**Sub-micro digital servo for small helicopters**

**Who and why**
- Owners of small radio-controlled helicopters need a servo to tilt and lift the swashplate, both as original equipment and as a spare.
- Small servos often come back with stripped teeth after a blade strike. Ours must survive being stalled.

**Market**
- 200,000 a year
- Factory cost of at most 2.50 USD, lead and arm included

**Performance at 4.8 V**
- Holds and moves 6 N at the link continuously, and 10 N for moments
- Turns 60° in 0.09 s or less without load
- At least 40° each way for pulses of 1 to 2 ms
- Draws at most 2.1 W
- A jammed swashplate must not burn it out

**Size and mass**
- At most 4.3 g, not counting the lead's wire
- At most 16.5 mm below the mounting face and 14.5 mm above it, arm and screws included

**Must fit**
- Frame opening of 20.3 x 8.6 mm, with two screws 23.7 mm apart on its centre line, through 1.8 mm holes
- Link that needs a 1 mm hole, 6.5 mm from the output axis
- Spare arms with the 3.8 mm, 25-tooth micro spline and an M1.6 screw
- Flight board's three-way JST ZH header, which needs at least 85 mm of free lead

**Environment**
- Rotor vibration, grass dust and damp air, but not rain
- Tugs on the lead must not strain its connections

**Our shop**
- We mould and machine small precision parts.
- Our smallest gear hob is module 0.3.
- Assembly is by hand, and no gear may need shimming or setting by eye.

The designer's answer:

**Six newtons at the link**

The link pulls 6 N at 6.5 mm, so the output must give 39 mN m continuously, and 65 mN m at the 10 N peaks. The frame opening leaves room for a motor about 6 mm across. A coreless 6 x 10 mm motor gives 0.215 mN m continuously and runs at 40,000 rpm free.

I expect 91% from each mesh with its plain bearings, or 62% over five. The ratio must then be at least 39 / (0.215 x 0.62) = 293. I take 298:1. That gives 39.7 mN m continuously, and 40,000 / 298 = 134 rpm, or 60° in 0.074 s. At stall the bridge and lead cut the motor's 0.45 A to 0.42 A, and the output gives 78 mN m.

**Five meshes folded onto two pins**

The case is 20 x 8.3 mm, which leaves 0.15 mm all round in the frame. Inside 0.6 mm walls it is 7.1 mm wide.

Four stages would save a gear, but each would need 4.15:1. On a 10-tooth pinion of module 0.2 that means a wheel of 42 teeth, 8.4 mm across, which is too wide. With five stages the largest wheel on the pins has 41 teeth of module 0.15 and is 6.4 mm across its tips.

Five meshes in a straight row would put the output 19.5 mm from the motor, more than the whole inside length. So two compound gears share each of two pins, and the drive zigzags upward between them. Motor and output then stand 11.7 mm apart.

The motor stands upright below the deck. Lying down it would save height, but it would need a crown gear, whose mesh is set by hand.

**Teeth too fine for our hobs**

At stall the last mesh carries 78 / 3.3 = 24 N. On a 1.6 mm face of module 0.2, with a form factor of 0.35, that bends the tooth root at about 210 MPa. Nylon would strip. Hardened 42CrMo4 has several times that strength.

Our hobs start at module 0.3, where a 41-tooth wheel would be 12.3 mm across. So the gears are moulded in steel powder and sintered. At 200,000 a year this also serves the cost, since each wheel and its pinion leave the mould as one piece. The process asks for shapes that draw in one direction, so each compound gear has its large wheel at one end and narrows from there. Its bore is reamed to 0.82 mm for the 0.8 mm hardened pins.

The motor pinion carries about 0.5 N. It stays soft and is pressed on the shaft.

**A thin case that must hold its centres**

The 41-tooth wheels pass the side walls by about 0.35 mm, so the walls can't grow by 0.4 mm. In our moulds ABS and polycarbonate need thicker walls, which leaves nylon, PA6. Nylon takes up water and grows. We therefore condition the case pieces in moist air before reaming the output's two bearings, in jigs that locate on the pin holes. The moulds are trimmed until the conditioned centres are within 0.02 mm.

The case has three tiers: a bottom cover, a middle case with the deck, and a gear cover with the ears. Each opens toward its own mould parting. A lip and a stepped rim locate the tiers and keep out coarse dust.

The motor's 2.4 mm nose pushes into a collar under the deck, and the same mould insert forms that collar's bore and both pin holes. The first mesh is thus right without setting.

**An output that spares the sensor**

A potentiometer under the output reads its angle. Its shaft could serve as the lower bearing, but that bearing carries up to 8 N at rated load, and wear there would shift the reading. So the output wheel has two ground journals of its own, one in a 4 mm bore in the turret and one in a 2.2 mm bore in the deck.

If the link and tooth forces simply added up, the upper bearing would take 17 N on 4 x 1.3 mm and the lower 8 N on 2.2 x 0.85 mm, or 3 and 4 MPa. Handbooks allow nylon about 7 MPa, so the continuous pressure passes. A stall doubles it, which takes the lower bearing past that limit for moments, so creep and wear are to be tested. Ball bearings would add cost.

The potentiometer's flatted shaft sits in a socket in the output wheel, where a small rib bites 0.05 mm into it and takes up the play.

The spline belongs to a separate shaft of hard aluminium, turned from drawn serrated rod and pressed into the wheel. In brass it would weigh 0.2 g more. Serration and thread thus stay out of the hardened steel. The arm is moulded nylon, gripped by the spline and held by one M1.6 screw with a locking patch.

**Stops inside the turret**

Software limits the travel, but a hard stop must protect the potentiometer. A lug on the output wheel meets two shoulders in the turret at 90° each way. At stall it presses with 78 / 2.9 = 27 N on about 1.1 mm² of nylon, or 25 MPa. Bending at the shoulders' 1 mm thick roots and the blow at full speed still have to be worked out.

**Lead, board and a jammed swashplate**

The board lies flat in the bottom cover, under the potentiometer, whose legs solder straight into it. Posts on the middle case clamp it against ledges and a cross rib in the bottom cover, and a foam pad damps it.

The lead's three 0.75 mm cores pass through a saddle in that rib. It pinches them to 0.65 mm, so a tug goes into the case. Silicone covers the soldered ends.

The controller reckons the motor current from its duty and the wiper's speed. After 2 s above the continuous current it cuts back to 0.13 A. That still holds 6 N: 39 / 298 = 0.13 mN m at the motor, and friction helps to hold.

During a reversal the controller lowers its duty, by the current it reckons, so that the motor gets no more than the 0.42 A of a stall.

**Putting it together by hand**

1. Press the pins into the deck, and push in the motor, with its pinion on, from below.
2. Stack the greased gears from the lowest up, then stand the output in the deck.
3. Fit the gear cover and its two front screws.
4. Glue in the potentiometer from below. The output now stands in both bearings, and its socket centres the sensor.
5. Fit the board with its lead, solder it, and close the bottom with two screws.
6. Command neutral through the lead's bare ends, fit the arm, and crimp on the plug last.

For service, the arm comes off with one screw. The gears are then reached by taking out the front screws and the long rear one.

**Check against the brief**

- 6 N continuous: 6.1 N by calculation. The margin is 2% and rests on the 62% efficiency, so it is to be tested.
- 10 N peak: 12 N at stall by calculation, to be tested.
- Speed: 0.074 s from the motor's free speed. Gear friction will take some of the margin, to be tested.
- Travel: met, 45° each way against 40°.
- Power: not shown. 4.8 V x 0.43 A = 2.06 W at stall is 2% within the limit, and a winding 2% under its 10.7 ohms uses that up. Its tolerance must be known, or the duty at stall capped. At full speed the motor generates 4.2 V, so at full duty a reversal would draw (4.8 + 4.2) V / 11.4 ohms = 0.79 A, or 3.8 W, for an instant. The controller therefore starts it at 12% duty, which gives (0.12 x 4.8 + 4.2) V / 11.4 ohms = 0.42 A, as at stall, and raises the duty as the motor slows; the draw and the time this costs are to be tested.
- Jam: the current cut-back is to be tested.
- Blade strike: the teeth hold a stall, at 210 MPa, but the blow itself has to be worked out and tested.
- Mass: missed. I estimate 4.6 g without the lead's wire: case 1.3, motor 1.1, output with arm 0.9, other gears 0.65, the rest 0.65. The steel is the price of teeth that survive a stall. The aluminium output shaft saves about 0.2 g against brass but may wear sooner at its serration and thread, to be tested. Will the buyer accept the 0.3 g that is still too much?
- Height: met, 14.7 mm below the mounting face (limit 16.5) and 13.1 mm above it (limit 14.5).
- Frame opening, mounting holes, link hole, spline and plug: met, with 20 x 8.3 mm in 20.3 x 8.6 mm, 1.8 mm holes 23.7 mm apart, a 1 mm hole at 6.5 mm, 25 teeth on 3.8 mm with M1.6, and a JST ZHR-3.
- Free lead: met, about 95 mm against 85 mm.
- Dust, damp, vibration and lead tugs: to be tested.
- Cost: not costed; all pieces and the assembly must be priced against the 2.50 USD before release, the motor and the six steel gears first. Moulded compound gears, plain bearings and a mesh that needs no setting serve it.
- Volume and shop limits: the moulded pieces suit 200,000 a year, no tooth needs a hob, and no gear needs shims or fine setting. The output only has to go in with its stop lug toward the lead.

Weak spots:
- I estimate 1.5° of lost motion at the arm, or 0.17 mm at the link, most of it from play in the bores.
- The turret wall is only about 0.34 mm thick beside the front screws, which a moulding trial and a stall test must prove.
- The arm fits in steps of 14.4°, so up to 7.2° is left for the link or trim to take out.
- The ears are untested under sideways load.

design.py (build123d, millimetres) builds the pieces and their assembly, and ends with product, the parts list, where each made piece names the folder of its shop programs. Its other words: bodies: what moves as one, the first standing still; joins: how the copies of a body hold; joints: a tree, each at 0 in the pose drawn; stops: copies that meet at the end of a range; couples: gears, screws, belts and cables; cables: drawn only; order: each copy with the way it comes from, and how far; show: about six seconds of the product at work; stands: false if it is held, hung or bolted down; mounted: what a wall, door or bench holds; part_of: the larger machine; in_place: wound, tied or threaded where it sits; carries: the load of its use; yearly: how many are made in a year; spec: the ratings, loads, sizes and flows of such a product; drives: what moves each axis; tools: tool points with their payload.

FILE: design.py
"""Sub-micro digital servo with metal gears, for the swashplate of a small helicopter."""

from collections import namedtuple
from math import acos, cos, pi, prod, radians, sin, tan

from build123d import *


# Case
LENGTH, WIDTH, CORNER = 20, 8.3, 0.7
BOTTOM_H, MIDDLE_H, COVER_H = 6.5, 8, 4.4
DRAFT, EDGE, BLEND, TURRET_BLEND = 0.5, 0.25, 0.15, 0.3
WALL, DECK, RIB, INNER_R, ROOM_R, LEAD_IN = 0.6, 0.7, 0.5, 0.2, 0.28, 0.1
LIP_H, LIP_T, RIM_H, RIM_T, SEAM_PLAY = 0.5, 0.5, 0.4, 0.3, 0.1
EAR_SPAN, EAR_T, EAR_HOLE, EAR_PITCH = 27.5, 0.8, 1.8, 23.7
DIMPLE_D, DIMPLE_H, DIMPLE_AT = 1.2, 0.12, (10.75, 2.2)
TURRET_D, TURRET_H, FLUTE_D = 8.6, 4.4, 1.9
TURRET_BORE, TURRET_ROOF, COLLAR_D = 7.2, 0.7, 5.2
STEP_W, STEP_H, STEP_X = 4.25, 2.4, 0.7
STEP_BORE = 3.35
CAP_W, CAP_H, CAP_X = 2.2, 3.7, 0.2
BUTTON_D, BUTTON_H = 1.8, 0.8
NOTCH_W, NOTCH_L, NOTCH_H = 2.8, 1.1, 1.5
GATE_X, GATE_RECESS_D, GATE_RECESS_H, GATE_D = 0.3, 1.6, 0.2, 0.7
DECK_GATE_X = 8

# Case screws
SCREW_D, HEAD_D, HEAD_H, SCREW_PITCH = 1, 1.6, 0.55, 0.32
SCREW_X, SCREW_Y, SIDE_SCREW_X = 9.05, 3.2, -2.4
FRONT_SCREWS = [(SCREW_X, -SCREW_Y), (SCREW_X, SCREW_Y)]
REAR_SCREW, SIDE_SCREW = (-SCREW_X, -SCREW_Y), (SIDE_SCREW_X, SCREW_Y)
LOWER_SCREWS = [REAR_SCREW, SIDE_SCREW]
COVER_SCREWS = [*FRONT_SCREWS, REAR_SCREW]
SEAT_W, SEAT_H = 1.9, 0.35
FRONT_SCREW_L, SIDE_SCREW_L, REAR_SCREW_L = 7, 9, 17
PILOT_D, PILOT_L, CLEAR_D, BOSS_R = 0.8, 3.4, 1.1, 1.1
CORING_D, CORING_L = 1.0, 4

# Levels above the floor, on which the lower screw heads stand
BASE_Z = HEAD_H - SEAT_H
MIDDLE_Z = BASE_Z + BOTTOM_H
DECK_Z = MIDDLE_Z + MIDDLE_H
ROOF_Z = DECK_Z + COVER_H

# Gear train, from the motor on: module, pinion teeth, wheel teeth, the pinion's shift, the wheel's face, what comes off each tooth
Stage = namedtuple("Stage", "module pinion wheel shift face backlash")
STAGES = [
    Stage(0.15, 11, 32, 0.3, 0.5, 0.015),
    Stage(0.15, 11, 41, 0.3, 0.5, 0.015),
    Stage(0.15, 11, 41, 0.3, 0.6, 0.015),
    Stage(0.2, 10, 29, 0.35, 1.0, 0.006),
    Stage(0.2, 13, 33, 0.3, 1.6, 0.006),
]
RATIO = prod(s.wheel / s.pinion for s in STAGES)  # 298 to 1
CENTRES = [s.module * (s.pinion + s.wheel) / 2 for s in STAGES]
PRESSURE_ANGLE, DEDENDUM = 20, 1.35
# The case's moulds are trimmed until the centres of conditioned pieces are within 0.02; dry or damp air then moves them by 0.012.
# With these and the play of both bores against it, each mesh keeps a contact ratio of 1.14 or more.
OUTPUT_X = 5.4
PIN_B_X = OUTPUT_X - CENTRES[4]
PIN_C_X = PIN_B_X - CENTRES[3]
MOTOR_X = PIN_C_X - CENTRES[0]
DECK_GAP, WHEEL_GAP, OVERLAP = 0.15, 0.25, 0.1  # under the first wheel; between wheels; a pinion's teeth past its wheel
END_PLAY, GREASE_FILM = 0.1, 0.02  # of the output and of each pin's two gears; between these two
WHEEL_Z = [DECK_Z + DECK_GAP + sum(s.face + WHEEL_GAP for s in STAGES[:k]) for k in range(4)] + [ROOF_Z - 0.2]
RUN_PLAY, THRUST_D, BREAK = 0.02, 1.3, 0.05  # of all bores and journals; a gear's thrust hub; the chamfer of a running bore
PIN_D, PIN_SEAT, PIN_B_L, PIN_C_L = 0.8, 1.0, 8.5, 5.5
PIN_BOSS_D, PIN_GRIP, PIN_ROOM = 2.0, 0.02, 0.2
PIN_BORE = PIN_D + RUN_PLAY

# Output, which runs in two reamed bores: one in the turret, one in the deck
SPLINE_D, SPLINE_ROOT, SPLINE_L, SPLINE_TEETH, SPLINE_LEAD = 3.8, 3.45, 3, 25, 0.25
BEARING_D, FLANGE_D, FLANGE_H = 4, 4.5, 1.4
FOOT_D, FOOT_L, FOOT_BOSS_D, STEM_D = 2.2, 1.0, 3.5, 2.6
SHANK_D, SHANK_L, SHANK_LEAD, SHANK_ROOM, KNURL_L, KNURL_GRIP = 2.8, 3, 0.2, 0.1, 1.5, 0.05
BITE, BITE_R = 0.05, 0.2  # how far the socket's rib sinks into the potentiometer's shaft, and its radius
LUG_W, LUG_R, LUG_BLEND = 1.2, 3.35, 0.55
SHOULDER_T, SHOULDER_GAP = 1.0, 0.15
RECESS_D, RECESS_H = 5.0, 0.8
FOOT_Z = WHEEL_Z[1] - WHEEL_GAP
TIP_Z = ROOF_Z + TURRET_H + SPLINE_L
FLANGE_Z = WHEEL_Z[4] + STAGES[4].face + FLANGE_H
TAP_D, TAP_PITCH, TAP_DRILL, TAP_L = 1.6, 0.35, 1.25, 3.2
TRAVEL = 90

# Horn
HUB_D, HUB_H, HUB_WEB, HUB_HOLE = 5.3, 3.5, 0.8, 2.1
HUB_GRIP = 0.03
ARM_REACH, ARM_T, ARM_ROOT_W, ARM_TIP_W, ARM_BLEND = 8.4, 1.0, 3.2, 2.8, 1.2
LINK_R, LINK_D = 6.5, 1.0
HORN_ANGLE = 360 / SPLINE_TEETH
HORN_Z = TIP_Z + HUB_WEB
HORN_SCREW_L, HORN_HEAD_D, HORN_HEAD_H = 3, 3.0, 0.45

# Motor and potentiometer
MOTOR_D, MOTOR_L, MOTOR_SHAFT_D, MOTOR_SHAFT_L, MOTOR_NOSE_D, MOTOR_NOSE_H = 6, 10, 0.8, 2.3, 2.4, 0.6
MOTOR_DROP, MOTOR_PLAY, CRADLE_W, CRADLE_L, GLUE_GAP = 1.4, 0.1, 2.8, 2.5, 0.1
MOTOR_Z = DECK_Z - MOTOR_DROP
MOTOR_PINION_L, MOTOR_PINION_BORE = 1.1, 0.79
MOTOR_RPM, MOTOR_NM_PER_A, MOTOR_STALL_A, MOTOR_RATED_A, EFFICIENCY = 40000, 0.001, 0.45, 0.215, 0.62
MOTOR_OHMS, FEED_OHMS = 10.7, 0.7  # the winding; the bridge and the lead
POT_D, POT_H, POT_TAB_W, POT_SPIGOT_D, POT_SPIGOT_H = 6.2, 2.2, 4.1, 2.6, 0.3
POT_SHAFT_D, POT_FLAT, POT_SHAFT_L, POT_FLOAT = 1.3, 0.35, 3.1, 0.15
WIPER_D, WIPER_T, POCKET_H = 4.4, 0.5, 1.6
POT_Z = DECK_Z - DECK
LEG_X, LEG_PITCH, LEG_D, LEG_END = 8.2, 1.25, 0.4, 0.2

# Board, its seat, pad and wires
BOARD_X0, BOARD_X1, BOARD_W, BOARD_T, BOARD_R = -2.8, 9.25, 6.7, 0.6, 0.5
BOARD_NOTCH = (-1.05, 1.85)
BOARD_Z = BASE_Z + WALL + 1.5
FRONT_POST_X, FRONT_POST_W, REAR_POST_X, REAR_POST_W, POST_Y = 7.7, 1.6, 0.3, 0.8, 2.85
PINCH_X, PINCH_T, PINCH_GAP = 6.2, 0.6, 0.65
LEAD_X, LEAD_PITCH, WIRE_HOLE = 4.2, 1.0, 0.55
MOTOR_PADS = [(-1.8, 0.6), (-1.8, -0.65)]
PAD_L, PAD_W, PAD_T, PAD_R, PAD_X = 3, 4.5, 2, 0.8, 1.1
BEAD_L, BEAD_W, BEAD_H = 2.2, 3.6, 1.0
MOTOR_WIRE_D, MOTOR_TERMINALS = 0.4, [(MOTOR_X + 1, 0.85), (MOTOR_X + 1, -0.85)]

# Lead and plug
CORE_D = 0.75
PLUG_W, PLUG_T, PLUG_L, PLUG_PITCH = 6, 3.4, 5, 1.5  # JST ZHR-3
CONTACT_W, CONTACT_T, CONTACT_L = 1.0, 1.3, 3.8  # JST SZH-003T, for 32 to 28 AWG
PLUG_AT = Plane((27.9, -8.3, 20.5), x_dir=(1, 1.6, 1.8), z_dir=(-1.7, -3.3, 3.8))
FLAT, TILTED = (0, 1, 0), (-0.4, 0.75, 0.5)
LEAD_WAY = [  # the middle core, and the side on which the brown core lies
    ((LENGTH / 2 - NOTCH_L, 0, 1.25), FLAT), ((10.4, 0, 1.25), FLAT), ((12.4, 0, 2.7), (-0.2, 1, 0.2)), ((15, 0, 5), TILTED),
    ((18.5, 0.3, 6.6), TILTED), ((22.4, 1, 7.1), TILTED), ((27.6, 2, 6.9), TILTED), ((32.8, 3, 6.4), TILTED),
    ((37.4, 4, 6), TILTED), ((40, 4.2, 6.8), TILTED), ((40.7, 3.4, 9.5), TILTED), ((39.8, 2.2, 12.5), TILTED),
    ((37.6, 1.4, 13.7), TILTED), ((33.8, 0.6, 13.9), TILTED), ((29.6, -0.2, 13.4), TILTED), ((26.3, -1, 13.1), TILTED),
    ((24.4, -1.5, 11.9), TILTED), ((23.5, -1.2, 8.5), TILTED), ((23.4, -0.4, 4.7), TILTED), ((24.6, 0.3, 2.2), TILTED),
    ((26.9, 0.6, 2), TILTED), ((30.5, 0.6, 3.3), TILTED), ((33.7, 0.2, 5.4), TILTED), ((35.2, -1.2, 8.5), (0, 0.8, 0.5)),
    ((33.6, -3, 11.8), (0.6, 0.4, 0.7)), ((31.5, -4.4, 14.7), (0.8, -0.3, 0.5)), ((29.6, -6, 17.4), (0.3, -0.9, -0.3)),
]

UP = (Align.CENTER, Align.CENTER, Align.MIN)
DOWN = (Align.CENTER, Align.CENTER, Align.MAX)


def level(z):
    return Plane.XY.offset(z)


def lean(height):
    """What a drafted wall loses over that height."""
    return height * tan(radians(DRAFT))


def drafted(outline, z, height, angle=DRAFT, radius=0):
    """The outline, set at z and raised or sunk by height, narrowing as it goes; radius rounds its far end."""
    with BuildPart() as body:
        extrude(level(z) * outline, abs(height), dir=(0, 0, height))
        draft(body.faces().filter_by(Plane.XY, reverse=True), level(z), angle if height > 0 else -angle)
        if radius:
            fillet(body.edges().group_by(Axis.Z)[-1 if height > 0 else 0], radius)
    return body.part


def rib(x, y, length, width, z, height):
    """A drafted rib, length along X, that stands on or hangs from z."""
    with BuildSketch() as outline:
        with Locations((x, y)):
            Rectangle(length, width)
    return drafted(outline.sketch, z, height)


def bore(x, y, z, d, depth, lead_in=LEAD_IN):
    """A hole from z, upward or downward by depth, with a chamfer at its mouth."""
    r, way = d / 2, 1 if depth > 0 else -1
    with BuildPart() as hole:
        with Locations(Plane((x, y, z), z_dir=(0, 0, way))):
            Cylinder(r, abs(depth), align=UP)
            if lead_in:
                Cone(r + lead_in, r, lead_in, align=UP)
    return hole.part


def polar(r, angle):
    return r * cos(angle), r * sin(angle)


def teeth_outline(stage, teeth, shift):
    """Involute teeth with round roots, the first on +X."""
    module, alpha, pitch = stage.module, radians(PRESSURE_ANGLE), 2 * pi / teeth
    pitch_r = module * teeth / 2
    base_r, root_r, tip_r = pitch_r * cos(alpha), pitch_r - (DEDENDUM - shift) * module, pitch_r + (1 + shift) * module
    thickness = module * (pi / 2 + 2 * shift * tan(alpha)) - stage.backlash

    def flank(r, side, k):
        roll = acos(min(base_r / r, 1))
        return Vector(polar(r, k * pitch + side * (thickness / (2 * pitch_r) + tan(alpha) - alpha - tan(roll) + roll)))

    start, edges = root_r + 0.3 * module, []
    for k in range(teeth):
        edges += [Edge.make_spline([flank(start + (tip_r - start) * i / 6, side, k) for i in range(7)]) for side in (-1, 1)]
        edges.append(Edge.make_three_point_arc(flank(tip_r, -1, k), polar(tip_r, k * pitch), flank(tip_r, 1, k)))
        edges.append(Edge.make_three_point_arc(flank(start, 1, k), polar(root_r, (k + 0.5) * pitch), flank(start, -1, k + 1)))
    return Face(Wire(edges))


def pinion_outline(stage):
    return teeth_outline(stage, stage.pinion, stage.shift)


def wheel_outline(stage):
    return teeth_outline(stage, stage.wheel, -stage.shift)


def spline_outline(under=0):
    """The 3.8 mm, 25-tooth serration of micro servo horns, or that much under it."""
    tooth = ((SPLINE_ROOT, -0.4), (SPLINE_D, -0.1), (SPLINE_D, 0.1), (SPLINE_ROOT, 0.4))
    with BuildSketch() as outline:
        Polygon(*[polar((d - under) / 2, (k + part) * 2 * pi / SPLINE_TEETH) for k in range(SPLINE_TEETH) for d, part in tooth], align=None)
    return outline.face()


def flatted(d, flat):
    """A round with one flat, on +X."""
    with BuildSketch() as outline:
        Circle(d / 2)
        with Locations((flat + d / 2, 0)):
            Rectangle(d, d, mode=Mode.SUBTRACT)
    return outline.sketch


def case_outline():
    with BuildSketch() as outline:
        RectangleRounded(LENGTH, WIDTH, CORNER)
    return outline.sketch


def room_outline(inset, bosses=()):
    """The inside of a tier, less its screw bosses, which run into the nearest walls."""
    radius = BOSS_R + inset
    with BuildSketch() as room:
        Rectangle(LENGTH - 2 * (WALL + inset), WIDTH - 2 * (WALL + inset))
        for x, y in bosses:
            outward = x / SCREW_X if abs(x) == SCREW_X else 0
            with Locations((x + outward, y + y / SCREW_Y)):
                if outward:
                    RectangleRounded(2 * radius + 2, 2 * radius + 2, radius, mode=Mode.SUBTRACT)
                else:
                    SlotCenterToCenter(2, 2 * radius, rotation=90, mode=Mode.SUBTRACT)
        if inset < LIP_T:
            fillet(room.vertices().filter_by(lambda v: is_corner(room, v)), ROOM_R - min(inset, 0))
    return room.sketch


def is_corner(sketch, vertex):
    first, second = (e.tangent_at(Vector(vertex)) for e in sketch.edges() if e.distance_to(vertex) < 1e-6)
    return abs(first.dot(second)) < 0.9


def make_bottom_cover():
    with BuildPart() as cover:
        add(drafted(case_outline(), BOTTOM_H, -BOTTOM_H, radius=EDGE))
        # Stepped rim, which enters the middle case
        add(drafted(room_outline(-RIM_T, LOWER_SCREWS), BOTTOM_H, RIM_H, 5))
        extrude(level(BOTTOM_H) * room_outline(0, LOWER_SCREWS), RIM_H, mode=Mode.SUBTRACT)
        add(drafted(room_outline(0, LOWER_SCREWS), BOTTOM_H, WALL - BOTTOM_H, radius=INNER_R), mode=Mode.SUBTRACT)
        # A rib under the motor keeps it on its pilot
        across, floor, ledge = WIDTH - WALL, BASE_Z + WALL, BOARD_Z - BASE_Z
        add(rib(MOTOR_X, 0, RIB, across, WALL, MOTOR_Z - MOTOR_L - MOTOR_PLAY - floor))
        # Two ledges and a cross rib clamp the board against the middle case's posts; a saddle in the rib pinches the lead
        for side in (-1, 1):
            add(rib(REAR_POST_X, side * (across / 2 - WALL), RIB, 2 * WALL, WALL, BOARD_Z - floor))
        add(rib(PINCH_X, 0, PINCH_T, across, WALL, BOARD_Z - floor))
        with BuildSketch(Plane.YZ.offset(PINCH_X)):
            with Locations((0, ledge)):
                Trapezoid(NOTCH_W + PINCH_GAP, PINCH_GAP, 60, rotation=180, align=(Align.CENTER, Align.MIN))
        extrude(amount=PINCH_T, both=True, mode=Mode.SUBTRACT)
        fillet(cover.edges().filter_by(Axis.Y).filter_by(lambda e: abs(e.center().Z - ledge + PINCH_GAP) < 0.01), BLEND)
        # Seats for the screw heads, open to the sides
        with BuildSketch():
            with Locations((SIDE_SCREW_X, SCREW_Y + SEAT_W / 2)):
                SlotCenterToCenter(SEAT_W, SEAT_W, rotation=90)
            with Locations((-SCREW_X - SEAT_W / 2, -SCREW_Y - SEAT_W / 2)):
                RectangleRounded(2 * SEAT_W, 2 * SEAT_W, SEAT_W / 2)
        extrude(amount=SEAT_H, mode=Mode.SUBTRACT)
        with Locations(*LOWER_SCREWS):
            Cylinder(CLEAR_D / 2, BOTTOM_H, align=UP, mode=Mode.SUBTRACT)
        add(lead_notch(), mode=Mode.SUBTRACT)
        # The gate's pip lies in a recess, backed by a pad inside
        with Locations((GATE_X, 0, WALL)):
            Cone(GATE_RECESS_D / 2 + 0.45, GATE_RECESS_D / 2 + 0.25, GATE_RECESS_H, align=UP)
        with Locations((GATE_X, 0)):
            Cone(GATE_RECESS_D / 2, GATE_RECESS_D / 2 - LEAD_IN, GATE_RECESS_H, align=UP, mode=Mode.SUBTRACT)
            Cylinder(GATE_D / 2, GATE_RECESS_H, align=UP)
    return cover.part


def lead_notch():
    with BuildSketch() as notch:
        with Locations((LENGTH / 2, 0)):
            RectangleRounded(2 * NOTCH_L, NOTCH_W, 0.3)
    return drafted(notch.sketch, 0, NOTCH_H, 3)


def make_middle_case():
    top, ceiling, shelf = MIDDLE_H, MIDDLE_H - DECK, MIDDLE_H - MOTOR_DROP
    inside = WIDTH - WALL
    with BuildPart() as case:
        add(drafted(case_outline(), 0, top))
        add(drafted(room_outline(0, LOWER_SCREWS), 0, ceiling, radius=INNER_R), mode=Mode.SUBTRACT)
        # Rebate for the bottom cover's rim, and the lip that enters the gear cover
        extrude(room_outline(-RIM_T - SEAM_PLAY / 2, LOWER_SCREWS), RIM_H + SEAM_PLAY, mode=Mode.SUBTRACT)
        add(drafted(room_outline(SEAM_PLAY / 2, COVER_SCREWS), top, LIP_H, 5))
        with BuildSketch(level(top)):
            add(room_outline(SEAM_PLAY / 2 + LIP_T, COVER_SCREWS))
            with Locations(SIDE_SCREW):
                Rectangle(2 * BOSS_R, 2 * BOSS_R)
        extrude(amount=LIP_H, mode=Mode.SUBTRACT)
        # The gate's pip stands on the deck, ahead of the output, where no wheel passes
        with Locations((DECK_GATE_X, 0, top)):
            Cylinder(GATE_D / 2, WHEEL_Z[1] - DECK_Z, align=UP)
        # Bosses for the front screws hang from the deck
        for x, y in FRONT_SCREWS:
            with BuildSketch(mode=Mode.PRIVATE) as boss:
                with Locations((x + 1, y + y / SCREW_Y)):
                    RectangleRounded(2 * BOSS_R + 2, 2 * BOSS_R + 2, BOSS_R)
                Rectangle(LENGTH - WALL, inside, mode=Mode.INTERSECT)
            add(drafted(boss.sketch, ceiling, DECK - PILOT_L - WALL))
        # The motor's nose is a push fit in a collar, which sets the first mesh; a cradle, two ribs and the rear wall steady its can
        with BuildSketch(mode=Mode.PRIVATE) as cradle:
            with Locations((MOTOR_X, 0)):
                Circle(MOTOR_D / 2 + WALL + 0.05)
                Rectangle(MOTOR_D, CRADLE_W, align=(Align.MIN, Align.CENTER), mode=Mode.INTERSECT)
                Rectangle(RIB + 0.1, inside)
        add(drafted(cradle.sketch, ceiling, shelf - CRADLE_L - ceiling))
        add(bore(MOTOR_X, 0, shelf - CRADLE_L, MOTOR_D + GLUE_GAP, MOTOR_DROP - DECK + CRADLE_L, 0), mode=Mode.SUBTRACT)
        with Locations((MOTOR_X, 0, ceiling)):
            Cylinder(MOTOR_NOSE_D / 2 + RIB, ceiling - shelf, align=DOWN)
        add(rib(MOTOR_X, 0, RIB, inside, ceiling, shelf - ceiling))
        add(bore(MOTOR_X, 0, shelf, MOTOR_NOSE_D, MOTOR_DROP), mode=Mode.SUBTRACT)
        # Pin bosses, with thrust faces for the lowest gears
        for x, wheel in ((PIN_C_X, 0), (PIN_B_X, 1)):
            seat = WHEEL_Z[wheel] - MIDDLE_Z
            with Locations((x, 0, shelf)):
                Cylinder(PIN_BOSS_D / 2, seat - shelf, align=UP)
            add(bore(x, 0, seat, PIN_D - PIN_GRIP, top - PIN_SEAT - seat), mode=Mode.SUBTRACT)
        # Pocket of the potentiometer, open at the front for its tab
        with BuildSketch(level(ceiling)):
            with Locations((OUTPUT_X, 0)):
                Circle(POT_D / 2 + RIB + 0.05)
                Rectangle(POT_D - 2, inside)
                Rectangle(SCREW_X - OUTPUT_X, inside, align=(Align.MIN, Align.CENTER))
                Rectangle(POT_D, POT_TAB_W + GLUE_GAP, align=(Align.MIN, Align.CENTER), mode=Mode.SUBTRACT)
        extrude(amount=-POCKET_H)
        add(bore(OUTPUT_X, 0, ceiling - POCKET_H, POT_D + GLUE_GAP, POCKET_H, 2 * LEAD_IN), mode=Mode.SUBTRACT)
        # The output's lower bearing and thrust face
        with Locations((OUTPUT_X, 0, ceiling)):
            Cylinder(FOOT_BOSS_D / 2, FOOT_Z - POT_Z, align=UP)
            Cylinder((POT_SPIGOT_D + GLUE_GAP) / 2, POT_SPIGOT_H, align=UP, mode=Mode.SUBTRACT)
        add(bore(OUTPUT_X, 0, FOOT_Z - MIDDLE_Z, FOOT_D, POT_Z - FOOT_Z, BREAK), mode=Mode.SUBTRACT)
        # Four posts run down the side walls into the bottom cover, and seat the board
        outer, rebate = WIDTH / 2 - WALL - SEAM_PLAY / 2, RIM_H + SEAM_PLAY
        taper = 2 * lean(ceiling - rebate)
        for x, width in ((FRONT_POST_X, FRONT_POST_W), (REAR_POST_X, REAR_POST_W)):
            for side in (-1, 1):
                add(rib(x, side * (POST_Y + inside / 2) / 2, width + taper, inside / 2 - POST_Y + taper, ceiling, rebate - ceiling))
                add(rib(x, side * (POST_Y + outer) / 2, width, outer - POST_Y, rebate, BOARD_Z + BOARD_T - MIDDLE_Z - rebate))
        # Screw holes; the side screw's boss is cored from the deck as well
        for x, y in FRONT_SCREWS:
            add(bore(x, y, top, PILOT_D, -PILOT_L), mode=Mode.SUBTRACT)
        add(bore(*SIDE_SCREW, 0, PILOT_D, PILOT_L), mode=Mode.SUBTRACT)
        with Locations((*SIDE_SCREW, top)):
            Cylinder(CORING_D / 2, CORING_L, align=DOWN, mode=Mode.SUBTRACT)
        with Locations(REAR_SCREW):
            Cylinder(CLEAR_D / 2, top, align=UP, mode=Mode.SUBTRACT)
    return case.part


def skirt(r):
    """The blend round the foot of a boss of that radius."""
    with BuildPart() as blend:
        with BuildSketch(Plane.XZ):
            with BuildLine():
                Polyline((r - 0.02, BLEND), (0, BLEND), (0, 0), (r + BLEND, 0))
                SagittaArc((r + BLEND, 0), (r - 0.02, BLEND), 0.2 * BLEND)
            make_face()
        revolve(axis=Axis.Z)
    return blend.part


def turret():
    """Flush with both sides, fluted beside the front screws, and blended into the roof up to their heads."""
    top = COVER_H + TURRET_H
    with BuildSketch() as outline:
        with Locations((OUTPUT_X, 0)):
            Circle(TURRET_D / 2)
        with Locations(*FRONT_SCREWS):
            Circle(FLUTE_D / 2 - lean(COVER_H), mode=Mode.SUBTRACT)
        Rectangle(2 * LENGTH, WIDTH, mode=Mode.INTERSECT)
        fillet(outline.vertices().filter_by(lambda v: abs(v.Y) > 1), 1.0)
    with BuildPart() as body:
        add(drafted(outline.sketch, 0, top, radius=0.2))
        with Locations((OUTPUT_X, 0, COVER_H)):
            Cylinder(TURRET_D / 2 + TURRET_BLEND, WALL, align=DOWN)
        roof = body.faces().filter_by(Plane.XY).filter_by_position(Axis.Z, COVER_H - 0.01, COVER_H + 0.01)[0]
        fillet(roof.inner_wires()[0].edges(), TURRET_BLEND)
        add(drafted(case_outline(), 0, top + 1), mode=Mode.INTERSECT)
        with Locations(*[(x, y, COVER_H) for x, y in FRONT_SCREWS]):
            Cylinder(HEAD_D / 2 + BREAK, HEAD_H, align=UP, mode=Mode.SUBTRACT)
    return body.part


def flange_outline():
    """The output wheel's thrust flange, with the stop lug on +X."""
    with BuildSketch() as outline:
        Circle(LUG_R)
        Rectangle(2 * LUG_R, LUG_W, align=(Align.MIN, Align.CENTER), mode=Mode.INTERSECT)
        Circle(FLANGE_D / 2)
        fillet(outline.vertices().filter_by_position(Axis.X, 0, FLANGE_D / 2), LUG_BLEND)
    return outline.sketch


def make_gear_cover():
    top, ceiling = COVER_H + TURRET_H, COVER_H + TURRET_H - TURRET_ROOF
    with BuildPart() as cover:
        add(drafted(case_outline(), 0, COVER_H, radius=EDGE))
        # Ears
        with BuildSketch(mode=Mode.PRIVATE) as ears:
            with BuildLine():
                ThreePointArc((EAR_PITCH / 2, -WIDTH / 2), (EAR_SPAN / 2, 0), (EAR_PITCH / 2, WIDTH / 2))
                Line((EAR_PITCH / 2, WIDTH / 2), (-EAR_PITCH / 2, WIDTH / 2))
                ThreePointArc((-EAR_PITCH / 2, WIDTH / 2), (-EAR_SPAN / 2, 0), (-EAR_PITCH / 2, -WIDTH / 2))
                Line((-EAR_PITCH / 2, -WIDTH / 2), (EAR_PITCH / 2, -WIDTH / 2))
            make_face()
        add(drafted(ears.sketch, 0, EAR_T))
        with GridLocations(EAR_PITCH, 0, 2, 1):
            Cylinder(EAR_HOLE / 2, EAR_T, align=UP, mode=Mode.SUBTRACT)
        with GridLocations(2 * DIMPLE_AT[0], 2 * DIMPLE_AT[1], 2, 2):
            Cylinder(DIMPLE_D / 2, DIMPLE_H, align=UP, mode=Mode.SUBTRACT)
        add(turret())
        # Stepped boss over the last pinion and pin B, button over pin C
        for x, width, height in ((STEP_X, STEP_W, STEP_H), (CAP_X, CAP_W, CAP_H)):
            with BuildSketch(mode=Mode.PRIVATE) as boss:
                SlotCenterPoint(((x + OUTPUT_X) / 2, 0), (x, 0), width)
            add(drafted(boss.sketch, COVER_H, height, radius=BLEND))
        with Locations((PIN_C_X, 0, COVER_H)):
            Cone(BUTTON_D / 2, BUTTON_D / 2 - lean(BUTTON_H), BUTTON_H, align=UP)
        fillet(cover.edges().filter_by_position(Axis.Z, COVER_H + BUTTON_H - 0.01, COVER_H + BUTTON_H + 0.01), EDGE)
        # Blends at the feet of the button and the boss
        for x, r in ((PIN_C_X, BUTTON_D / 2), (STEP_X, STEP_W / 2)):
            with Locations((x, 0, COVER_H)):
                add(skirt(r))
        # Gear chamber
        add(drafted(room_outline(0, COVER_SCREWS), 0, COVER_H - WALL, radius=INNER_R), mode=Mode.SUBTRACT)
        for x, size, height in ((OUTPUT_X, TURRET_BORE, ceiling), (PIN_B_X, STEP_BORE + 2 * lean(COVER_H), COVER_H + STEP_H - WALL)):
            with BuildSketch(mode=Mode.PRIVATE) as well:
                with Locations((x, 0)):
                    Circle(size / 2)
            add(drafted(well.sketch, 0, height, radius=LEAD_IN), mode=Mode.SUBTRACT)
        # Bearing collar, and the two shoulders that stop the lug
        collar = FLANGE_Z + END_PLAY - DECK_Z
        with Locations((OUTPUT_X, 0, ceiling)):
            Cylinder(COLLAR_D / 2, ceiling - collar, align=DOWN)
        with BuildSketch(level(ceiling)):
            with Locations((OUTPUT_X, 0)):
                Circle(TURRET_BORE / 2 + 0.1)
                Circle(FLANGE_D / 2 + SHOULDER_GAP, mode=Mode.SUBTRACT)
                for end in (-TRAVEL, TRAVEL):
                    add(flange_outline(), rotation=end, mode=Mode.SUBTRACT)
            with Locations((OUTPUT_X - LUG_W / 2, 0)):
                Rectangle(SHOULDER_T, WIDTH, align=(Align.MAX, Align.CENTER), mode=Mode.INTERSECT)
        extrude(amount=collar - FLANGE_H + SHOULDER_GAP - ceiling)
        add(bore(OUTPUT_X, 0, collar, BEARING_D, top - collar), mode=Mode.SUBTRACT)
        # Pin sockets, a push fit
        for x, mouth, length in ((PIN_B_X, COVER_H + STEP_H - WALL, PIN_B_L), (PIN_C_X, COVER_H - WALL, PIN_C_L)):
            add(bore(x, 0, mouth, PIN_D, length - PIN_SEAT + PIN_ROOM - mouth), mode=Mode.SUBTRACT)
        # Screw holes
        with Locations(*FRONT_SCREWS):
            Cylinder(CLEAR_D / 2, COVER_H, align=UP, mode=Mode.SUBTRACT)
        add(bore(*REAR_SCREW, 0, PILOT_D, PILOT_L), mode=Mode.SUBTRACT)
    return cover.part


def make_horn():
    """The origin is the middle of its top face, and the arm points to -X."""
    with BuildPart() as horn:
        with BuildSketch() as plan:
            neck = ARM_TIP_W / 2 - ARM_REACH
            Polygon((0, ARM_ROOT_W / 2), (neck, ARM_TIP_W / 2), (neck, -ARM_TIP_W / 2), (0, -ARM_ROOT_W / 2), align=None)
            with Locations((neck, 0)):
                Circle(ARM_TIP_W / 2)
            Circle(HUB_D / 2)
            fillet(plan.vertices().filter_by_position(Axis.X, -HUB_D / 2, -HUB_D / 4), ARM_BLEND)
        extrude(amount=-ARM_T)
        fillet(horn.edges().group_by(Axis.Z)[-1], 0.12)
        with Locations((0, 0, -ARM_T)):
            Cone(HUB_D / 2 - lean(HUB_H), HUB_D / 2, HUB_H - ARM_T, align=DOWN)
        fillet(horn.edges().group_by(Axis.Z)[0], 0.15)
        extrude(level(-HUB_H) * spline_outline(HUB_GRIP), HUB_H - HUB_WEB, mode=Mode.SUBTRACT)
        with Locations((0, 0, -HUB_H)):
            Cone(SPLINE_D / 2 + 0.05, SPLINE_ROOT / 2 - 0.05, 0.3, align=UP, mode=Mode.SUBTRACT)
        Cylinder(HUB_HOLE / 2, HUB_H, align=DOWN, mode=Mode.SUBTRACT)
        with Locations((-LINK_R, 0)):
            Cylinder(LINK_D / 2, ARM_T, align=DOWN, mode=Mode.SUBTRACT)
    return horn.part


def make_output_shaft():
    """The origin is the shoulder under the spline, which stops on the output wheel."""
    with BuildPart() as shaft:
        extrude(spline_outline(), SPLINE_L)
        Cone(SPLINE_D / 2 - SPLINE_LEAD + SPLINE_L, SPLINE_D / 2 - SPLINE_LEAD, SPLINE_L, align=UP, mode=Mode.INTERSECT)
        # Shank, knurled at its end
        Cylinder(SHANK_D / 2, SHANK_L, align=DOWN)
        chamfer(shaft.edges().group_by(Axis.Z)[0], SHANK_LEAD)
        Cylinder(TAP_DRILL / 2, 2 * max(SHANK_L, SPLINE_L), mode=Mode.SUBTRACT)
        with Locations((0, 0, SPLINE_L)):
            Cylinder(TAP_D / 2, TAP_L, align=DOWN, mode=Mode.SUBTRACT)
    return shaft.part


def socket_outline():
    """A rib holds the potentiometer's softer shaft against the flat, and takes up the scatter of both without lost motion."""
    with BuildSketch() as outline:
        add(flatted(POT_SHAFT_D + RUN_PLAY, POT_FLAT))
        with Locations((BITE - BITE_R - POT_SHAFT_D / 2, 0)):
            Circle(BITE_R, mode=Mode.SUBTRACT)
    return outline.sketch


def output_levels():
    """Of the output wheel, from the underside of its teeth: the foot's end, its shoulder, the flange's top and the journal's."""
    return [z - WHEEL_Z[4] for z in (FOOT_Z - FOOT_L, FOOT_Z, FLANGE_Z, TIP_Z - SPLINE_L)]


def make_output_wheel(stock=0):
    """Teeth, both journals, stop lug and the potentiometer's flat are one piece; stock is left on the journals for grinding"""
    face, (end, shoulder, _, top) = STAGES[4].face, output_levels()
    with BuildPart() as part:
        extrude(wheel_outline(STAGES[4]), face)
        # The lug runs down between teeth that never come into mesh, so that it leaves no undercut
        extrude(flange_outline(), face + FLANGE_H)
        Cylinder(RECESS_D / 2, RECESS_H, align=UP, mode=Mode.SUBTRACT)
        with Locations((0, 0, face)):
            Cylinder((BEARING_D - RUN_PLAY) / 2 + stock, top - face, align=UP)
        with Locations((0, 0, shoulder)):
            Cone(STEM_D / 2, STEM_D / 2 + lean(RECESS_H - shoulder), RECESS_H - shoulder, align=UP)
            Cylinder((FOOT_D - RUN_PLAY) / 2 + stock, FOOT_L, align=DOWN)
        chamfer(part.edges().group_by(Axis.Z)[0] + part.edges().group_by(Axis.Z)[-1], LEAD_IN + stock)
        # The output shaft slips through the journal, and is gripped below it, so that the journal doesn't swell
        add(bore(0, 0, top, SHANK_D + RUN_PLAY, KNURL_L - SHANK_L), mode=Mode.SUBTRACT)
        add(bore(0, 0, top + KNURL_L - SHANK_L, SHANK_D - KNURL_GRIP, -KNURL_L - SHANK_ROOM, (KNURL_GRIP + RUN_PLAY) / 2), mode=Mode.SUBTRACT)
        extrude(level(end) * socket_outline(), top - end, mode=Mode.SUBTRACT)
        with Locations((0, 0, end)):
            Cone(POT_SHAFT_D / 2 + LEAD_IN, POT_FLAT - BREAK, FOOT_L / 2, align=UP, mode=Mode.SUBTRACT)
    return part.part


def compound_gear(k):
    """Stage k's wheel, the next stage's pinion, and a thrust hub up to the gear or the cover above"""
    ceiling = ROOF_Z - WALL - END_PLAY + GREASE_FILM
    top = [WHEEL_Z[2] - GREASE_FILM, WHEEL_Z[3] - GREASE_FILM, ceiling, ceiling + STEP_H][k] - WHEEL_Z[k]
    with BuildPart() as gear:
        extrude(wheel_outline(STAGES[k]), STAGES[k].face)
        extrude(pinion_outline(STAGES[k + 1]), WHEEL_Z[k + 1] + STAGES[k + 1].face + OVERLAP - WHEEL_Z[k])
        Cylinder(THRUST_D / 2, top, align=UP)
        add(bore(0, 0, 0, PIN_BORE, top, BREAK), mode=Mode.SUBTRACT)
    return gear.part


def make_first_gear():
    return compound_gear(0)


def make_second_gear():
    return compound_gear(1)


def make_third_gear():
    return compound_gear(2)


def make_fourth_gear():
    return compound_gear(3)


def make_motor_pinion():
    with BuildPart() as part:
        extrude(pinion_outline(STAGES[0]), MOTOR_PINION_L)
        add(bore(0, 0, 0, MOTOR_PINION_BORE, MOTOR_PINION_L, BREAK), mode=Mode.SUBTRACT)
    return part.part


def make_board():
    with BuildPart() as board:
        with BuildSketch() as outline:
            Polygon(*board_corners(), align=None)
            fillet(outline.vertices(), BOARD_R)
            with Locations(*leg_pads(), *MOTOR_PADS):
                Circle(WIRE_HOLE / 2, mode=Mode.SUBTRACT)
        extrude(amount=BOARD_T)
    return board.part


def board_corners():
    (x, y), half = BOARD_NOTCH, BOARD_W / 2
    return [(BOARD_X0, -half), (BOARD_X1, -half), (BOARD_X1, half), (x, half), (x, y), (BOARD_X0, y)]


def lead_pads():
    """Signal, supply and ground, on the underside."""
    return [(LEAD_X, k * LEAD_PITCH) for k in (-1, 0, 1)]


def leg_pads():
    return [(LEG_X, k * LEG_PITCH) for k in (-1, 0, 1)]


def make_pad():
    """Soft open-cell foam, which the board squeezes by a quarter: it damps the board"""
    with BuildPart() as pad:
        with BuildSketch():
            RectangleRounded(PAD_L, PAD_W, PAD_R)
        extrude(amount=PAD_T)
    return pad.part


def make_glue_bead():
    """Run over the soldered ends of the three cores, so that they don't bend there before the cover grips them"""
    with BuildPart() as bead:
        Box(BEAD_L, BEAD_W, BEAD_H, align=DOWN)
        fillet(bead.edges().filter_by_position(Axis.Z, -BEAD_H, -BEAD_H / 4), BEAD_H / 4)
        with Locations(*[Plane((-CORE_D / 2, y, -PINCH_GAP / 2), z_dir=(1, 0, 0)) for _, y in lead_pads()]):
            Cylinder(CORE_D / 2, BEAD_L, align=UP, mode=Mode.SUBTRACT)
    return bead.part


def make_motor():
    """The origin is the middle of its front face; the nose houses its front bearing."""
    with BuildPart() as motor:
        Cylinder(MOTOR_D / 2, MOTOR_L, align=DOWN)
        fillet(motor.edges(), 0.2)
        Cylinder(MOTOR_NOSE_D / 2, MOTOR_NOSE_H, align=UP)
        chamfer(motor.edges().group_by(Axis.Z)[-1], LEAD_IN)
        add(bore(0, 0, MOTOR_NOSE_H, MOTOR_SHAFT_D + 0.04, 1 - MOTOR_L - MOTOR_NOSE_H, 0), mode=Mode.SUBTRACT)
    return motor.part


def make_motor_rotor():
    with BuildPart() as rotor:
        with Locations((0, 0, MOTOR_SHAFT_L)):
            Cylinder(MOTOR_SHAFT_D / 2, MOTOR_SHAFT_L + MOTOR_L - 1.05, align=DOWN)
        chamfer(rotor.edges().group_by(Axis.Z)[-1], 0.08)
    return rotor.part


def make_potentiometer():
    """The origin is the middle of the face that lies against the deck."""
    legs = LEG_X - OUTPUT_X
    with BuildPart() as pot:
        with BuildSketch():
            Circle(POT_D / 2)
            Rectangle(legs + 0.6, POT_TAB_W, align=(Align.MIN, Align.CENTER))
        extrude(amount=-POT_H)
        Cylinder(POT_SPIGOT_D / 2, POT_SPIGOT_H - 0.05, align=UP)
        with Locations((0, 0, POT_SPIGOT_H)):
            Cylinder(POT_SHAFT_D / 2 + 0.02, POT_H + POT_SPIGOT_H, align=DOWN, mode=Mode.SUBTRACT)
        with Locations((0, 0, -POT_H / 2)):
            Cylinder(WIPER_D / 2 + 0.1, WIPER_T + 2 * POT_FLOAT, mode=Mode.SUBTRACT)
        with Locations(*[(legs, y, -POT_H) for _, y in leg_pads()]):
            Cylinder(LEG_D / 2, POT_Z - POT_H - BOARD_Z + LEG_END, align=DOWN)
    return pot.part


def make_potentiometer_shaft():
    """It floats on its wiper spring by more than the output's end play. A blade in the slot at its back sets it and pushes it home."""
    foot = POT_SPIGOT_H - 0.05
    with BuildPart() as shaft:
        with Locations((0, 0, foot)):
            Cylinder(POT_SHAFT_D / 2, foot + POT_H, align=DOWN)
        with Locations((0, 0, -POT_H / 2)):
            Cylinder(WIPER_D / 2, WIPER_T)
        extrude(level(foot) * flatted(POT_SHAFT_D, POT_FLAT), POT_SHAFT_L - foot)
        chamfer(shaft.edges().group_by(Axis.Z)[-1], LEAD_IN)
        with Locations((0, 0, -POT_H)):
            Box(0.3, POT_D, 0.4, align=UP, mode=Mode.SUBTRACT)
    return shaft.part


def dowel(length):
    with BuildPart() as pin:
        Cylinder(PIN_D / 2, length, align=UP)
        chamfer(pin.edges().filter_by(GeomType.CIRCLE), 0.08)
    return pin.part


def make_long_pin():
    return dowel(PIN_B_L)


def make_short_pin():
    return dowel(PIN_C_L)


def screw(d, length, head_d, head_h, crown):
    """A miniature pan-head screw with a cross recess."""
    with BuildPart() as part:
        Cylinder(head_d / 2, head_h, align=UP)
        fillet(part.edges().group_by(Axis.Z)[-1], crown)
        Cylinder(d / 2, length, align=DOWN)
        chamfer(part.edges().group_by(Axis.Z)[0], d / 6)
        for plane in (Plane.XZ, Plane.YZ):
            with BuildSketch(plane):
                Polygon((-0.55 * d, head_h), (-0.15 * d, head_h - d / 2), (0.15 * d, head_h - d / 2), (0.55 * d, head_h), align=None)
            extrude(amount=0.13 * d, both=True, mode=Mode.SUBTRACT)
        with Locations((0, 0, head_h)):
            Cone(0.1 * d, 0.33 * d, 0.45 * d, align=DOWN, mode=Mode.SUBTRACT)
    return part.part


def case_screw(length):
    return screw(SCREW_D, length, HEAD_D, HEAD_H, 0.35)


def make_front_screw():
    return case_screw(FRONT_SCREW_L)


def make_side_screw():
    return case_screw(SIDE_SCREW_L)


def make_rear_screw():
    return case_screw(REAR_SCREW_L)


def make_horn_screw():
    return screw(TAP_D, HORN_SCREW_L, HORN_HEAD_D, HORN_HEAD_H, 0.2)


def make_plug():
    """The wires enter at z = 0, and the three ways lie along X."""
    body_w, body_t, flange_t, key_w = PLUG_W - 1.4, PLUG_T - 0.8, 0.7, 0.5
    with BuildPart() as plug:
        Box(PLUG_W, PLUG_T, flange_t, align=UP)
        Box(body_w, body_t, PLUG_L, align=UP)
        with GridLocations(body_w - key_w, 0, 2, 1):
            Box(key_w, PLUG_T / 2, PLUG_L, align=(Align.CENTER, Align.MIN, Align.MIN))
        fillet(plug.edges().filter_by(Axis.Z), 0.1)
        with GridLocations(PLUG_PITCH, 0, 3, 1):
            Box(CONTACT_W, CONTACT_T, CONTACT_L + 0.5, align=UP, mode=Mode.SUBTRACT)
            Box(0.6, 0.8, PLUG_L, align=UP, mode=Mode.SUBTRACT)
            with Locations((0, body_t / 2, PLUG_L - 1.2)):
                Box(0.7, body_t - CONTACT_T, 1.4, align=DOWN, mode=Mode.SUBTRACT)
    return plug.part


def make_contact():
    """A crimp barrel for the core below, and a socket for the header's 0.5 mm pin above"""
    with BuildPart() as part:
        Box(CONTACT_W, CONTACT_T, CONTACT_L, align=UP)
        Cylinder(CORE_D / 2, 1.2, align=UP, mode=Mode.SUBTRACT)
        with Locations((0, 0, CONTACT_L)):
            Box(0.55, 0.75, 2, align=DOWN, mode=Mode.SUBTRACT)
    return part.part


def gear_turn(k):
    """How far the gear with stage k's wheel (-1: the motor) is turned, so that its pinion meshes with the next wheel; the output stands at 0."""
    if k == len(STAGES) - 1:
        return 0
    stage, toward = STAGES[k + 1], 180 if k == 1 else 0
    gap = gear_turn(k + 1) + 180 / stage.wheel - toward - 180
    return (toward - gap * stage.wheel / stage.pinion) % (360 / stage.pinion)


def core_way(side):
    """One core of the lead, from its pad under the board, through the pinch, to its contact; side: -1 orange, 0 red, 1 brown."""
    z, end = BOARD_Z - PINCH_GAP / 2, PLUG_AT.from_local_coords((-side * PLUG_PITCH, 0, 0.8))
    middle = [Vector(PINCH_X, 0, LEAD_WAY[0][0][2]), *(Vector(p) for p, _ in LEAD_WAY), PLUG_AT.origin]
    way = [((*lead_pads()[side + 1], z), (1, 0, 0)), ((PINCH_X, side * CORE_D, z), (1, 0, 0))]
    for before, here, after, (_, across) in zip(middle, middle[1:], middle[2:], LEAD_WAY):
        along = ((here - before).normalized() + (after - here).normalized()).normalized()
        aside = (Vector(across) - along * along.dot(Vector(across))).normalized()
        way.append((here + aside * side * CORE_D, along))
    way.append((end, PLUG_AT.z_dir))
    return [["case", [round(v, 2) for v in p], [round(v, 2) for v in d]] for p, d in way]

def motor_wire_way(k):
    (x0, y0), (x1, y1) = MOTOR_TERMINALS[k], MOTOR_PADS[k]
    return [["case", [x0, y0, MOTOR_Z - MOTOR_L], [0, 0, -1]], ["case", [(x0 + x1) / 2 + 0.2, (y0 + y1) / 2, BASE_Z + WALL + 0.3], [1, 0, 0]], ["case", [x1, y1, BOARD_Z], [0, 0, 1]]]


def made(name, material, finish):
    return {name: {"folder": name.lower().replace(" ", "_"), "material": material, "finish": finish}}


def bought_screw(name, d, pitch, length):
    return {"bought": name, "material": "steel", "finish": "nickel", "threads": [{"male": True, "d": d, "pitch": pitch, "from": [0, 0, 0], "to": [0, 0, -length]}]}


def bought_pin(length):
    return {"bought": f"dowel pin {PIN_D} x {length}, hardened and ground", "material": "bearing steel 100Cr6", "finish": "steel"}


def tapping_screw(length):
    return bought_screw(f"miniature thread-forming screw 1 x {length}, cross pan head", SCREW_D, -SCREW_PITCH, length)


def hinge(name, x):
    return {"name": name, "type": "hinge", "on": "case", "moves": name, "at": [x, 0, DECK_Z], "axis": [0, 0, 1]}


def mesh(k, pinion_body, wheel_body, pinion_copy, wheel_copy):
    return {"follows": pinion_body, "drive": wheel_body, "ratio": -STAGES[k].wheel / STAGES[k].pinion, "between": [pinion_copy, wheel_copy]}


def put(*copies, way=1, travel=15):
    return {"put": list(copies), "from": [0, 0, way], "travel": travel}


if __name__ == "__main__":
    front_screw, contact = make_front_screw(), make_contact()
    assembly = Compound(children=[
        Location((0, 0, BASE_Z)) * make_bottom_cover(),  # Bottom cover-1
        Location((0, 0, MIDDLE_Z)) * make_middle_case(),  # Middle case-1
        Location((0, 0, DECK_Z)) * make_gear_cover(),  # Gear cover-1
        Location((MOTOR_X, 0, MOTOR_Z)) * make_motor(),  # Motor-1
        Location((MOTOR_X, 0, MOTOR_Z)) * make_motor_rotor(),  # Motor rotor-1
        Location((MOTOR_X, 0, MOTOR_Z + MOTOR_SHAFT_L - MOTOR_PINION_L), (0, 0, gear_turn(-1))) * make_motor_pinion(),  # Motor pinion-1
        Location((PIN_C_X, 0, DECK_Z - PIN_SEAT)) * make_short_pin(),  # Short pin-1
        Location((PIN_B_X, 0, DECK_Z - PIN_SEAT)) * make_long_pin(),  # Long pin-1
        Location((PIN_C_X, 0, WHEEL_Z[0]), (0, 0, gear_turn(0))) * make_first_gear(),  # First gear-1
        Location((PIN_B_X, 0, WHEEL_Z[1]), (0, 0, gear_turn(1))) * make_second_gear(),  # Second gear-1
        Location((PIN_C_X, 0, WHEEL_Z[2]), (0, 0, gear_turn(2))) * make_third_gear(),  # Third gear-1
        Location((PIN_B_X, 0, WHEEL_Z[3]), (0, 0, gear_turn(3))) * make_fourth_gear(),  # Fourth gear-1
        Location((OUTPUT_X, 0, WHEEL_Z[4])) * make_output_wheel(),  # Output wheel-1
        Location((OUTPUT_X, 0, TIP_Z - SPLINE_L)) * make_output_shaft(),  # Output shaft-1
        Location((OUTPUT_X, 0, POT_Z)) * make_potentiometer(),  # Potentiometer-1
        Location((OUTPUT_X, 0, POT_Z)) * make_potentiometer_shaft(),  # Potentiometer shaft-1
        Location((0, 0, BOARD_Z)) * make_board(),  # Control board-1
        Location((LEAD_X, 0, BOARD_Z)) * make_glue_bead(),  # Glue bead-1
        Location(PLUG_AT) * make_plug(),  # Plug-1
        *[Location(PLUG_AT) * Location((k * PLUG_PITCH, 0, 0.5)) * contact for k in (-1, 0, 1)],  # Plug contact
        Location((PAD_X, 0, BASE_Z + WALL)) * make_pad(),  # Foam pad-1
        Location((OUTPUT_X, 0, HORN_Z), (0, 0, HORN_ANGLE)) * make_horn(),  # Horn-1
        Location((OUTPUT_X, 0, HORN_Z), (0, 0, 55)) * make_horn_screw(),  # Horn screw-1
        *[Location((x, y, ROOF_Z), (0, 0, 30)) * front_screw for x, y in FRONT_SCREWS],  # Front screw
        Location((*SIDE_SCREW, BASE_Z + SEAT_H), (180, 0, 0)) * make_side_screw(),  # Side screw-1
        Location((*REAR_SCREW, BASE_Z + SEAT_H), (180, 0, 0)) * make_rear_screw(),  # Rear screw-1
    ])

MOTOR = "coreless DC motor 6 x 10, 4.8 V, 0.215 A continuous, 0.45 A stalled, 40000 rpm"
POTENTIOMETER = "servo potentiometer 5 kOhm linear, 220 degrees, flatted acetal shaft, long legs"
PLUG = "plug JST ZHR-3 with three crimp contacts, 1 A"
LINK = [OUTPUT_X - LINK_R * cos(radians(HORN_ANGLE)), -LINK_R * sin(radians(HORN_ANGLE)), HORN_Z - ARM_T / 2]
LINK_WAY = [sin(radians(HORN_ANGLE)), -cos(radians(HORN_ANGLE)), 0]
LINK_LOAD = 6
RATED = MOTOR_NM_PER_A * MOTOR_RATED_A * RATIO * EFFICIENCY
STALL = MOTOR_NM_PER_A * MOTOR_STALL_A * MOTOR_OHMS / (MOTOR_OHMS + FEED_OHMS) * RATIO * EFFICIENCY
GEAR_STEEL = "alloy steel 42CrMo4"

product = {
    "name": "Sub-micro digital metal-gear servo",
    "yearly": 200000,
    "pieces": {
        # ABS and PC need thicker walls here than the gears leave room for, so the case is nylon, conditioned before it is reamed
        **made("Bottom cover", "PA6", "#141416 plastic"),
        **made("Middle case", "PA6", "#b8302a plastic"),
        **made("Gear cover", "PA6", "#141416 plastic"),
        **made("Horn", "PA6", "#e6e4dc plastic"),
        # The teeth are finer than the smallest hob, module 0.3, so the gears are moulded in steel powder and sintered
        **made("Motor pinion", GEAR_STEEL, "steel"),
        **made("First gear", GEAR_STEEL, "steel"),
        **made("Second gear", GEAR_STEEL, "steel"),
        **made("Third gear", GEAR_STEEL, "steel"),
        **made("Fourth gear", GEAR_STEEL, "steel"),
        **made("Output wheel", GEAR_STEEL, "steel"),
        **made("Output shaft", "aluminium 7075-T6", "#d2d4d6 steel"),
        **made("Control board", "FR4", "green plastic"),
        **made("Foam pad", "foam", "dark grey foam"),
        "Motor": {"bought": MOTOR, "material": "steel", "finish": "nickel", "grams": 1.06},
        "Motor rotor": {"bought": MOTOR, "material": "steel", "finish": "steel", "grams": 0.04},
        "Potentiometer": {"bought": POTENTIOMETER, "material": "bakelite", "finish": "#20603a plastic", "grams": 0.13},
        "Potentiometer shaft": {"bought": POTENTIOMETER, "material": "acetal (POM)", "finish": "black plastic", "grams": 0.03},
        "Glue bead": {"bought": "flexible silicone adhesive, neutral cure", "material": "silicone", "finish": "white rubber"},
        "Short pin": bought_pin(PIN_C_L),
        "Long pin": bought_pin(PIN_B_L),
        "Front screw": tapping_screw(FRONT_SCREW_L),
        "Side screw": tapping_screw(SIDE_SCREW_L),
        "Rear screw": tapping_screw(REAR_SCREW_L),
        "Horn screw": bought_screw("miniature screw M1.6 x 3, thin cross head, with locking patch", TAP_D, TAP_PITCH, HORN_SCREW_L),
        "Plug": {"bought": PLUG, "material": "PA6", "finish": "white plastic", "grams": 0.05},
        "Plug contact": {"bought": PLUG, "material": "phosphor bronze", "finish": "dark grey steel", "grams": 0.01},
    },
    "bodies": {
        "case": ["Middle case-1"],
        "output": ["Output shaft-1", "Output wheel-1", "Potentiometer shaft-1", "Horn-1", "Horn screw-1"],
        "fourth gear": ["Fourth gear-1"],
        "third gear": ["Third gear-1"],
        "second gear": ["Second gear-1"],
        "first gear": ["First gear-1"],
        "rotor": ["Motor rotor-1", "Motor pinion-1"],
    },
    "joins": [
        ["Motor pinion-1", "Motor rotor-1", "press"],
        ["Output wheel-1", "Output shaft-1", "press"],
        ["Output wheel-1", "Potentiometer shaft-1", "press"],
        ["Horn-1", "Output shaft-1", "press"],
        # The press keeps the pins upright for assembly; after that they are shut in between two blind holes
        ["Short pin-1", "Middle case-1", "press"],
        ["Long pin-1", "Middle case-1", "press"],
        ["Potentiometer-1", "Middle case-1", "glue"],
        ["Motor-1", "Middle case-1", "glue"],
        ["Control board-1", "Potentiometer-1", "solder"],
        ["Glue bead-1", "Control board-1", "glue"],
        ["Foam pad-1", "Bottom cover-1", "glue"],
    ],
    "joints": [
        {**hinge("output", OUTPUT_X), "range": [-TRAVEL, TRAVEL]},
        hinge("fourth gear", PIN_B_X),
        hinge("third gear", PIN_C_X),
        hinge("second gear", PIN_B_X),
        hinge("first gear", PIN_C_X),
        hinge("rotor", MOTOR_X),
    ],
    "stops": [{"joint": "output", "at": end, "between": ["Output wheel-1", "Gear cover-1"]} for end in (-TRAVEL, TRAVEL)],
    "couples": [
        mesh(4, "fourth gear", "output", "Fourth gear-1", "Output wheel-1"),
        mesh(3, "third gear", "fourth gear", "Third gear-1", "Fourth gear-1"),
        mesh(2, "second gear", "third gear", "Second gear-1", "Third gear-1"),
        mesh(1, "first gear", "second gear", "First gear-1", "Second gear-1"),
        mesh(0, "rotor", "first gear", "Motor pinion-1", "First gear-1"),
    ],
    # Rated is at the motor's continuous current (0.5 W in the winding), peak at stall, and speed without load.
    # Holding the rated load still takes 0.13 A (0.2 W), since friction then no longer works against the motor.
    "drives": [{"joint": "output", "by": ["Motor-1", "Motor rotor-1"], "rated": round(RATED, 4), "peak": round(STALL, 3), "speed": int(6 * MOTOR_RPM / RATIO), "brake": False}],
    "tools": [{"on": "Horn-1", "at": LINK, "payload_kg": 0.6}],
    # Supply: 4.8 V from the helicopter's flight board, 0.43 A at stall, through the plug (1 A) and the red and brown cores to J1.
    # Command: a pulse of 1 to 2 ms on the orange core, through R1 to the controller U1, gives 45 degrees each way; wider limits give 85.
    # Motor: 0.42 A at stall from the H-bridge Q1 to Q4 (1 A), through the red and blue wires.
    # Overload: U1 reckons the current from its duty and the wiper's speed; after 2 s above the continuous current it cuts the duty to 0.13 A.
    # Reversal: by the same reckoning U1 lowers the duty, so that the motor gets no more than the 0.42 A of a stall.
    # Position: the potentiometer lies across the supply, 1 mA; its wiper reaches U1 through its middle leg.
    # There is no brake, fan, fuse or stop button. When the pulses cease, U1 stops driving, and Q2 and Q3 short the motor.
    "cables": [
        {"d": CORE_D, "finish": "#d98a2b plastic", "through": core_way(-1)},
        {"d": CORE_D, "finish": "#b81e2c plastic", "through": core_way(0)},
        {"d": CORE_D, "finish": "#5e2f28 plastic", "through": core_way(1)},
        {"d": MOTOR_WIRE_D, "finish": "red plastic", "through": motor_wire_way(0)},
        {"d": MOTOR_WIRE_D, "finish": "blue plastic", "through": motor_wire_way(1)},
    ],
    "order": [
        {"put": ["Middle case-1"]},
        put("Short pin-1", "Long pin-1"),
        {"group": "motor", "steps": [{"put": ["Motor-1", "Motor rotor-1"]}, put("Motor pinion-1", travel=3)]},
        put("@motor", way=-1),
        # Teeth, pins and the output's journals are greased as they go in
        put("First gear-1"),
        put("Second gear-1"),
        put("Third gear-1"),
        put("Fourth gear-1"),
        {"group": "output gear", "steps": [{"put": ["Output wheel-1"]}, put("Output shaft-1", travel=5)]},
        put("@output gear"),
        put("Gear cover-1"),
        put("Front screw-1", "Front screw-2"),
        # With the output in both its bearings, its socket centres the potentiometer in the glue
        {"group": "sensor", "steps": [{"put": ["Potentiometer-1", "Potentiometer shaft-1"]}]},
        put("@sensor", way=-1),
        # The board comes with the lead soldered on and stops on its posts; the legs and the motor's wires are then soldered from below
        put("Control board-1", way=-1, travel=5),
        {"put": ["Glue bead-1"], "in_place": "poured"},
        # The lead's free end, still without its plug, is drawn through the notch as the cover closes
        {"group": "bottom", "steps": [{"put": ["Bottom cover-1"]}, put("Foam pad-1", travel=8)]},
        put("@bottom", way=-1),
        put("Side screw-1", "Rear screw-1", way=-1, travel=20),
        put("Horn-1", travel=5),
        put("Horn screw-1", travel=5),
        # The contacts are crimped on last, and latch in the plug
        {"put": ["Plug-1", "Plug contact-1", "Plug contact-2", "Plug contact-3"], "from": list(PLUG_AT.z_dir), "travel": 5},
    ],
    "show": [
        {"move": {"output": 45}, "seconds": 1},
        {"move": {"output": -45}, "seconds": 1.2},
        {"move": {"output": 85}, "seconds": 1.4},
        {"move": {"output": -85}, "seconds": 1.6},
        {"move": {"output": 0}, "seconds": 1},
    ],
    "carries": [{"on": ["Horn-1"], "newtons": LINK_LOAD, "way": LINK_WAY}],
    "stands": False,
    "mounted": ["Gear cover-1"],
    "part_of": "radio-controlled helicopter",
    "spec": {
        "grams": 4.3,
        "volts": 4.8,
        "watts": 2.1,
        "loads": [{"on": "Horn-1", "newtons": LINK_LOAD, "way": LINK_WAY, "at": LINK}],
        "work": [{"drive": "rotor", "by": "motor", "out": "output", "travel": 2 * TRAVEL, "newtons": LINK_LOAD * LINK_R, "rated": round(1000 * MOTOR_NM_PER_A * MOTOR_RATED_A, 3)}],
        "mates": [["Gear cover-1", f"holes {EAR_PITCH}"]],
    },
}
